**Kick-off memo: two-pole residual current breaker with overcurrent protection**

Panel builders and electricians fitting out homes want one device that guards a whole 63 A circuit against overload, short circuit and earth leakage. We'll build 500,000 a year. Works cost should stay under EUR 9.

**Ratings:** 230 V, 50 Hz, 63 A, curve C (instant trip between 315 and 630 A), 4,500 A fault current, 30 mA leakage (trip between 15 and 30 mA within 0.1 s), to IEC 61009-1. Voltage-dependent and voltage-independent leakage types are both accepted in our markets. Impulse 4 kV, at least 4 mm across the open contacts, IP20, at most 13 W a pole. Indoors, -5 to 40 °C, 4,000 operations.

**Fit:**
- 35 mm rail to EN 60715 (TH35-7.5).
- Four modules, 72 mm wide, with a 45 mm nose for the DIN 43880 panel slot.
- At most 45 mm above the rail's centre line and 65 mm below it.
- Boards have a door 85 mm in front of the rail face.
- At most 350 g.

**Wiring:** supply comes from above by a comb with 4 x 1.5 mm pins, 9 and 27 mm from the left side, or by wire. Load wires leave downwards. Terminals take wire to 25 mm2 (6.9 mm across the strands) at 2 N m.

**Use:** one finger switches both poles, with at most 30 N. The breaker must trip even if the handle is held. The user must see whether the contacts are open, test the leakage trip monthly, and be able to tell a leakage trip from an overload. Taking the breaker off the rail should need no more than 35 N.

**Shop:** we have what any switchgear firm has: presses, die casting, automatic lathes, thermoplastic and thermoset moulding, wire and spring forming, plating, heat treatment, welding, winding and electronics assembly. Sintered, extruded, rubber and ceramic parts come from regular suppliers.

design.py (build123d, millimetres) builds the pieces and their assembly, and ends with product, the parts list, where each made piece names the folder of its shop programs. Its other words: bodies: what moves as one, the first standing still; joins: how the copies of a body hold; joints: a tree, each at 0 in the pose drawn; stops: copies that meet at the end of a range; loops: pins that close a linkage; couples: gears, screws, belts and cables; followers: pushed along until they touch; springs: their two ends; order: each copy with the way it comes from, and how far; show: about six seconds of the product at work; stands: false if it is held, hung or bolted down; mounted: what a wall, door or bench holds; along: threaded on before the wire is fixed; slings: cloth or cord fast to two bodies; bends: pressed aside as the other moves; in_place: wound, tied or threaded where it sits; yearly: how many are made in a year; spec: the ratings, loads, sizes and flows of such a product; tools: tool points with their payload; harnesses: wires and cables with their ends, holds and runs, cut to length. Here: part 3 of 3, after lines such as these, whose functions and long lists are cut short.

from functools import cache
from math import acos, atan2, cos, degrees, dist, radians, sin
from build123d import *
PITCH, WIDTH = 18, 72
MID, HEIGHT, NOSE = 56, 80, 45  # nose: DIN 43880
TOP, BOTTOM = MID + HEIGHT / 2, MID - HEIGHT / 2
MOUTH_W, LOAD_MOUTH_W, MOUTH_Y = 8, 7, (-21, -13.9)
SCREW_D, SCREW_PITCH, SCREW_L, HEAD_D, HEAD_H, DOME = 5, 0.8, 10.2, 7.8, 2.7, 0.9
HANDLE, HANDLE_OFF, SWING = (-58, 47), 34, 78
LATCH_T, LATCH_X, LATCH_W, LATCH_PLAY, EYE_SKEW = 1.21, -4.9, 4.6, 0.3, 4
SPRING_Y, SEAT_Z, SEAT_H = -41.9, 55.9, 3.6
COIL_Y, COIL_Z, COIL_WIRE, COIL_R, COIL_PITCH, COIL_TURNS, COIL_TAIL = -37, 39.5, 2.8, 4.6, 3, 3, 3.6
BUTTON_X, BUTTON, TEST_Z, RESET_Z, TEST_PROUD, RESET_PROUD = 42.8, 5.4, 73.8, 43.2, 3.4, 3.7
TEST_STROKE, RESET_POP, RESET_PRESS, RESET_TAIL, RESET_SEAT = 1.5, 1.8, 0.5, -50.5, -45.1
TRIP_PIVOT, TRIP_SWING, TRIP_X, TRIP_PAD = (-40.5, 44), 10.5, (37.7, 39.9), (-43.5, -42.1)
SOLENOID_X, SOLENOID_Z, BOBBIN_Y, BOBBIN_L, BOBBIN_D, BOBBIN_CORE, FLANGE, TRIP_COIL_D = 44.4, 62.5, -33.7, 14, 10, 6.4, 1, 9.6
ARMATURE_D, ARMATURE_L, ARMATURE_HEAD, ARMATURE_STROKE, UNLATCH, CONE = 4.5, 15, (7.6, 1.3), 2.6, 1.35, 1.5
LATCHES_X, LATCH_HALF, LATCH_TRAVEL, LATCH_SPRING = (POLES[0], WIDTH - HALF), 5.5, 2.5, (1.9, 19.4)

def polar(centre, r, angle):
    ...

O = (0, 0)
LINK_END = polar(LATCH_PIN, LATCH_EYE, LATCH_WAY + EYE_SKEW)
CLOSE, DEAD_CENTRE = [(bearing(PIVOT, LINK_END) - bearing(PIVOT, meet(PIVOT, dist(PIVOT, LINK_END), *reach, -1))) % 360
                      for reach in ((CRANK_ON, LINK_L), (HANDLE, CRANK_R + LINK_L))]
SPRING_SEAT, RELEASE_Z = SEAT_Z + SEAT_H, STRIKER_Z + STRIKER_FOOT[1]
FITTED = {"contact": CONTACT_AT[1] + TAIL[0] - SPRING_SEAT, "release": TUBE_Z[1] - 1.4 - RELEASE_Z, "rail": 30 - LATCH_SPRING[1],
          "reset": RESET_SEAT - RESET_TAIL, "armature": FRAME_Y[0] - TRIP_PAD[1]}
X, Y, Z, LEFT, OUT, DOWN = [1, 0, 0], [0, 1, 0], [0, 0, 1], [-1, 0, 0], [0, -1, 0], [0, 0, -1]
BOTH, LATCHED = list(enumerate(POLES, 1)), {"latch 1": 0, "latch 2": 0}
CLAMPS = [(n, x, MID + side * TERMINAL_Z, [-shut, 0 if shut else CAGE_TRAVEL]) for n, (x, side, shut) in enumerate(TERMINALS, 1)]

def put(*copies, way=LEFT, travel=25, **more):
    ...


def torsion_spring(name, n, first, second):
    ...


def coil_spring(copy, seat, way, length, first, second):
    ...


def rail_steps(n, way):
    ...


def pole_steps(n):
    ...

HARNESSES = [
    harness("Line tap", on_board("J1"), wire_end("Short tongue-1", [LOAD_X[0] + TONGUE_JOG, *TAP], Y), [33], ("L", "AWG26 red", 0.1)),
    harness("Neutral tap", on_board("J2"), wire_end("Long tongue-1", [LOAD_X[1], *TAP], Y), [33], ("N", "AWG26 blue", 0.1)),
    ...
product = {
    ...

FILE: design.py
    "loops": [{"between": [f"link {n}", f"latch {n}"], "at": [x + LATCH_X, *LINK_END], "axis": X} for n, x in BOTH],
    "couples": [{"follows": f"cage {n}", "drive": f"screw {n}", "ratio": SCREW_PITCH / 360, "between": [f"Cage-{n}", f"Terminal screw-{n}"]} for n, *_ in CLAMPS],
    "followers": [
        *[{"joint": f"contact {n}", "between": [f"Moving contact-{n}", f"Contact tip-{n}"], "toward": -1} for n, _ in BOTH],
        {"joint": "trip link", "between": ["Trip link-1", "Armature-1", "Reset button-1"], "toward": -1},
        {"joint": "trip", "between": ["Trip lever-2", "Latch-2", "Striker-2", "Trip link-1"], "toward": -1}],  # the first pole's latch and striker act alike
    "stops": [{"joint": "handle", "at": at, "between": ["Handle-1", "Pole base-1"]} for at in (0, SWING)],
    "springs": [
        *[spring for n, x in BOTH for spring in (
            coil_spring(f"Contact spring-{n}", (x, SPRING_Y, SPRING_SEAT), Z, FITTED["contact"], "frame", f"contact {n}"),
            coil_spring(f"Release spring-{n}", (x, COIL_Y, RELEASE_Z), Z, FITTED["release"], f"striker {n}", "frame"),
            coil_spring(f"Rail spring-{n}", (LATCHES_X[n - 1], *LATCH_SPRING), Z, FITTED["rail"], "frame", f"rail latch {n}"),
            torsion_spring("handle", n, "handle", "frame"), torsion_spring("lever", n, "frame", "trip"),
            torsion_spring("latch", n, f"carrier {n}", f"latch {n}"))],
        coil_spring("Reset spring-1", (BUTTON_X, RESET_TAIL, RESET_Z), Y, FITTED["reset"], "reset", "frame"),
        coil_spring("Armature spring-1", (SOLENOID_X, TRIP_PAD[1], SOLENOID_Z), Y, FITTED["armature"], "trip link", "frame")],
    "slings": [[f"Braid-{n}", f"contact {n}", "frame"] for n, _ in BOTH],
    "harnesses": HARNESSES,
    "bends": [["Test blade-1", "Test button-1"]],
    "order": [
        {"group": "second pole", "steps": pole_steps(2)}, *pole_steps(1), put("Cross pin-1", way=X), put("@second pole", way=X),
        put(*[f"Rivet-{k}" for k in range(1, 5)], travel=40), put("Tie bar-1", way=[0, *polar(O, 1, 180 + HANDLE_OFF)]),
        {"group": "module", "steps": [
            {"group": "toroid", "steps": [put("Toroid cup-1"), put("Toroid core-1", way=X), {"put": ["Toroid winding-1"], "in_place": "wound"}]},
            *[{"group": f"{name} conductor", "steps": [put(f"{name} lead-1"), put(f"{tongue} tongue-1", way=DOWN), {"put": [f"{name} sleeve-1"], "along": f"{name} lead-1"}]}
              for name, tongue in (("First", "Short"), ("Second", "Long"))],
            {"group": "sensor", "steps": [  # the sleeved leads are turned through the toroid one after the other, pole end first
                put("@toroid"), {"put": ["@First conductor", "@Second conductor"], "along": "Toroid winding-1"},
                put("Separator-1", way=DOWN, travel=45), put("Cage-5", "Cage-6", way=DOWN), put("Terminal screw-5", "Terminal screw-6", way=OUT)]},
            {"group": "solenoid", "steps": [put("Bobbin-1"), {"put": ["Trip coil-1"], "in_place": "wound"}, put("Trip frame-1"), put("Trip core-1", way=Y),
                                            put("Armature spring-1", way=OUT), put("Armature-1", way=OUT)]},
            put("Module base-1"), put("Test post-1", way=X), put("Test blade-1", way=X), put("Test button-1", way=X),
            {"group": "reset", "steps": [put("Reset button-1"), put("Reset spring-1", way=Y)]}, put("@reset", way=X),
            put("Trip link-1", way=X), put("@solenoid", way=X), put("@sensor", way=X, travel=60),
            put("Board-1", way=X), *rail_steps(2, X), put("Module cover-1", way=X, travel=35),
            put(*[f"Rivet-{k}" for k in range(5, 9)], way=X, travel=40)]},
        {"put": ["@module"], "path": [[0, 0, -12], [70, 0, 0]]},
        put("Side screw-1", "Side screw-2", travel=50), put("Lead cover-1", travel=45)],
    "show": [
        {"move": {"handle": SWING, **LATCHED}, "seconds": 1.6}, {"move": {"test": TEST_STROKE}, "seconds": 1},
        {"move": {"armature": UNLATCH}, "seconds": 0.2}, {"move": {"handle": SWING, "carrier 1": 0, "carrier 2": 0}, "seconds": 0.3},
        {"move": {"armature": ARMATURE_STROKE}, "seconds": 0.1}, {"move": {"reset": RESET_POP}, "seconds": 0.1},
        {"move": {"handle": 0, "carrier 1": 0, "carrier 2": 0}, "seconds": 0.5}, {"move": {"armature": 0, "test": 0}, "seconds": 1},
        {"move": {"reset": 0}, "seconds": 1.2}],
    "spec": {"volts": 230, "amps": 63, "hz": 50, "ka": 4.5, "bil_kv": 4, "watts_lost": 16, "ip": 20, "grams": 300, "size": [WIDTH, None, TOP],
             "mates": [*[[copy, "DIN foot", [x + 2, 0, MID], OUT] for copy, x in zip(("Pole base-1", "Module cover-1"), LATCHES_X)],
                       *[[f"Pole base-{n}", "comb terminal", [x, sum(MOUTH_Y) / 2, TOP], Z] for n, x in BOTH]],
             "work": [{"drive": "handle", "by": "finger", "out": "carrier 1", "travel": CLOSE}],
             "swap": {"pull": OUT, "grip": "Pole base-1", "release": "rail latch 1", "live": False, "tools": True}},  # lifting the case presses both rail latches down; then it tilts off its hook
}
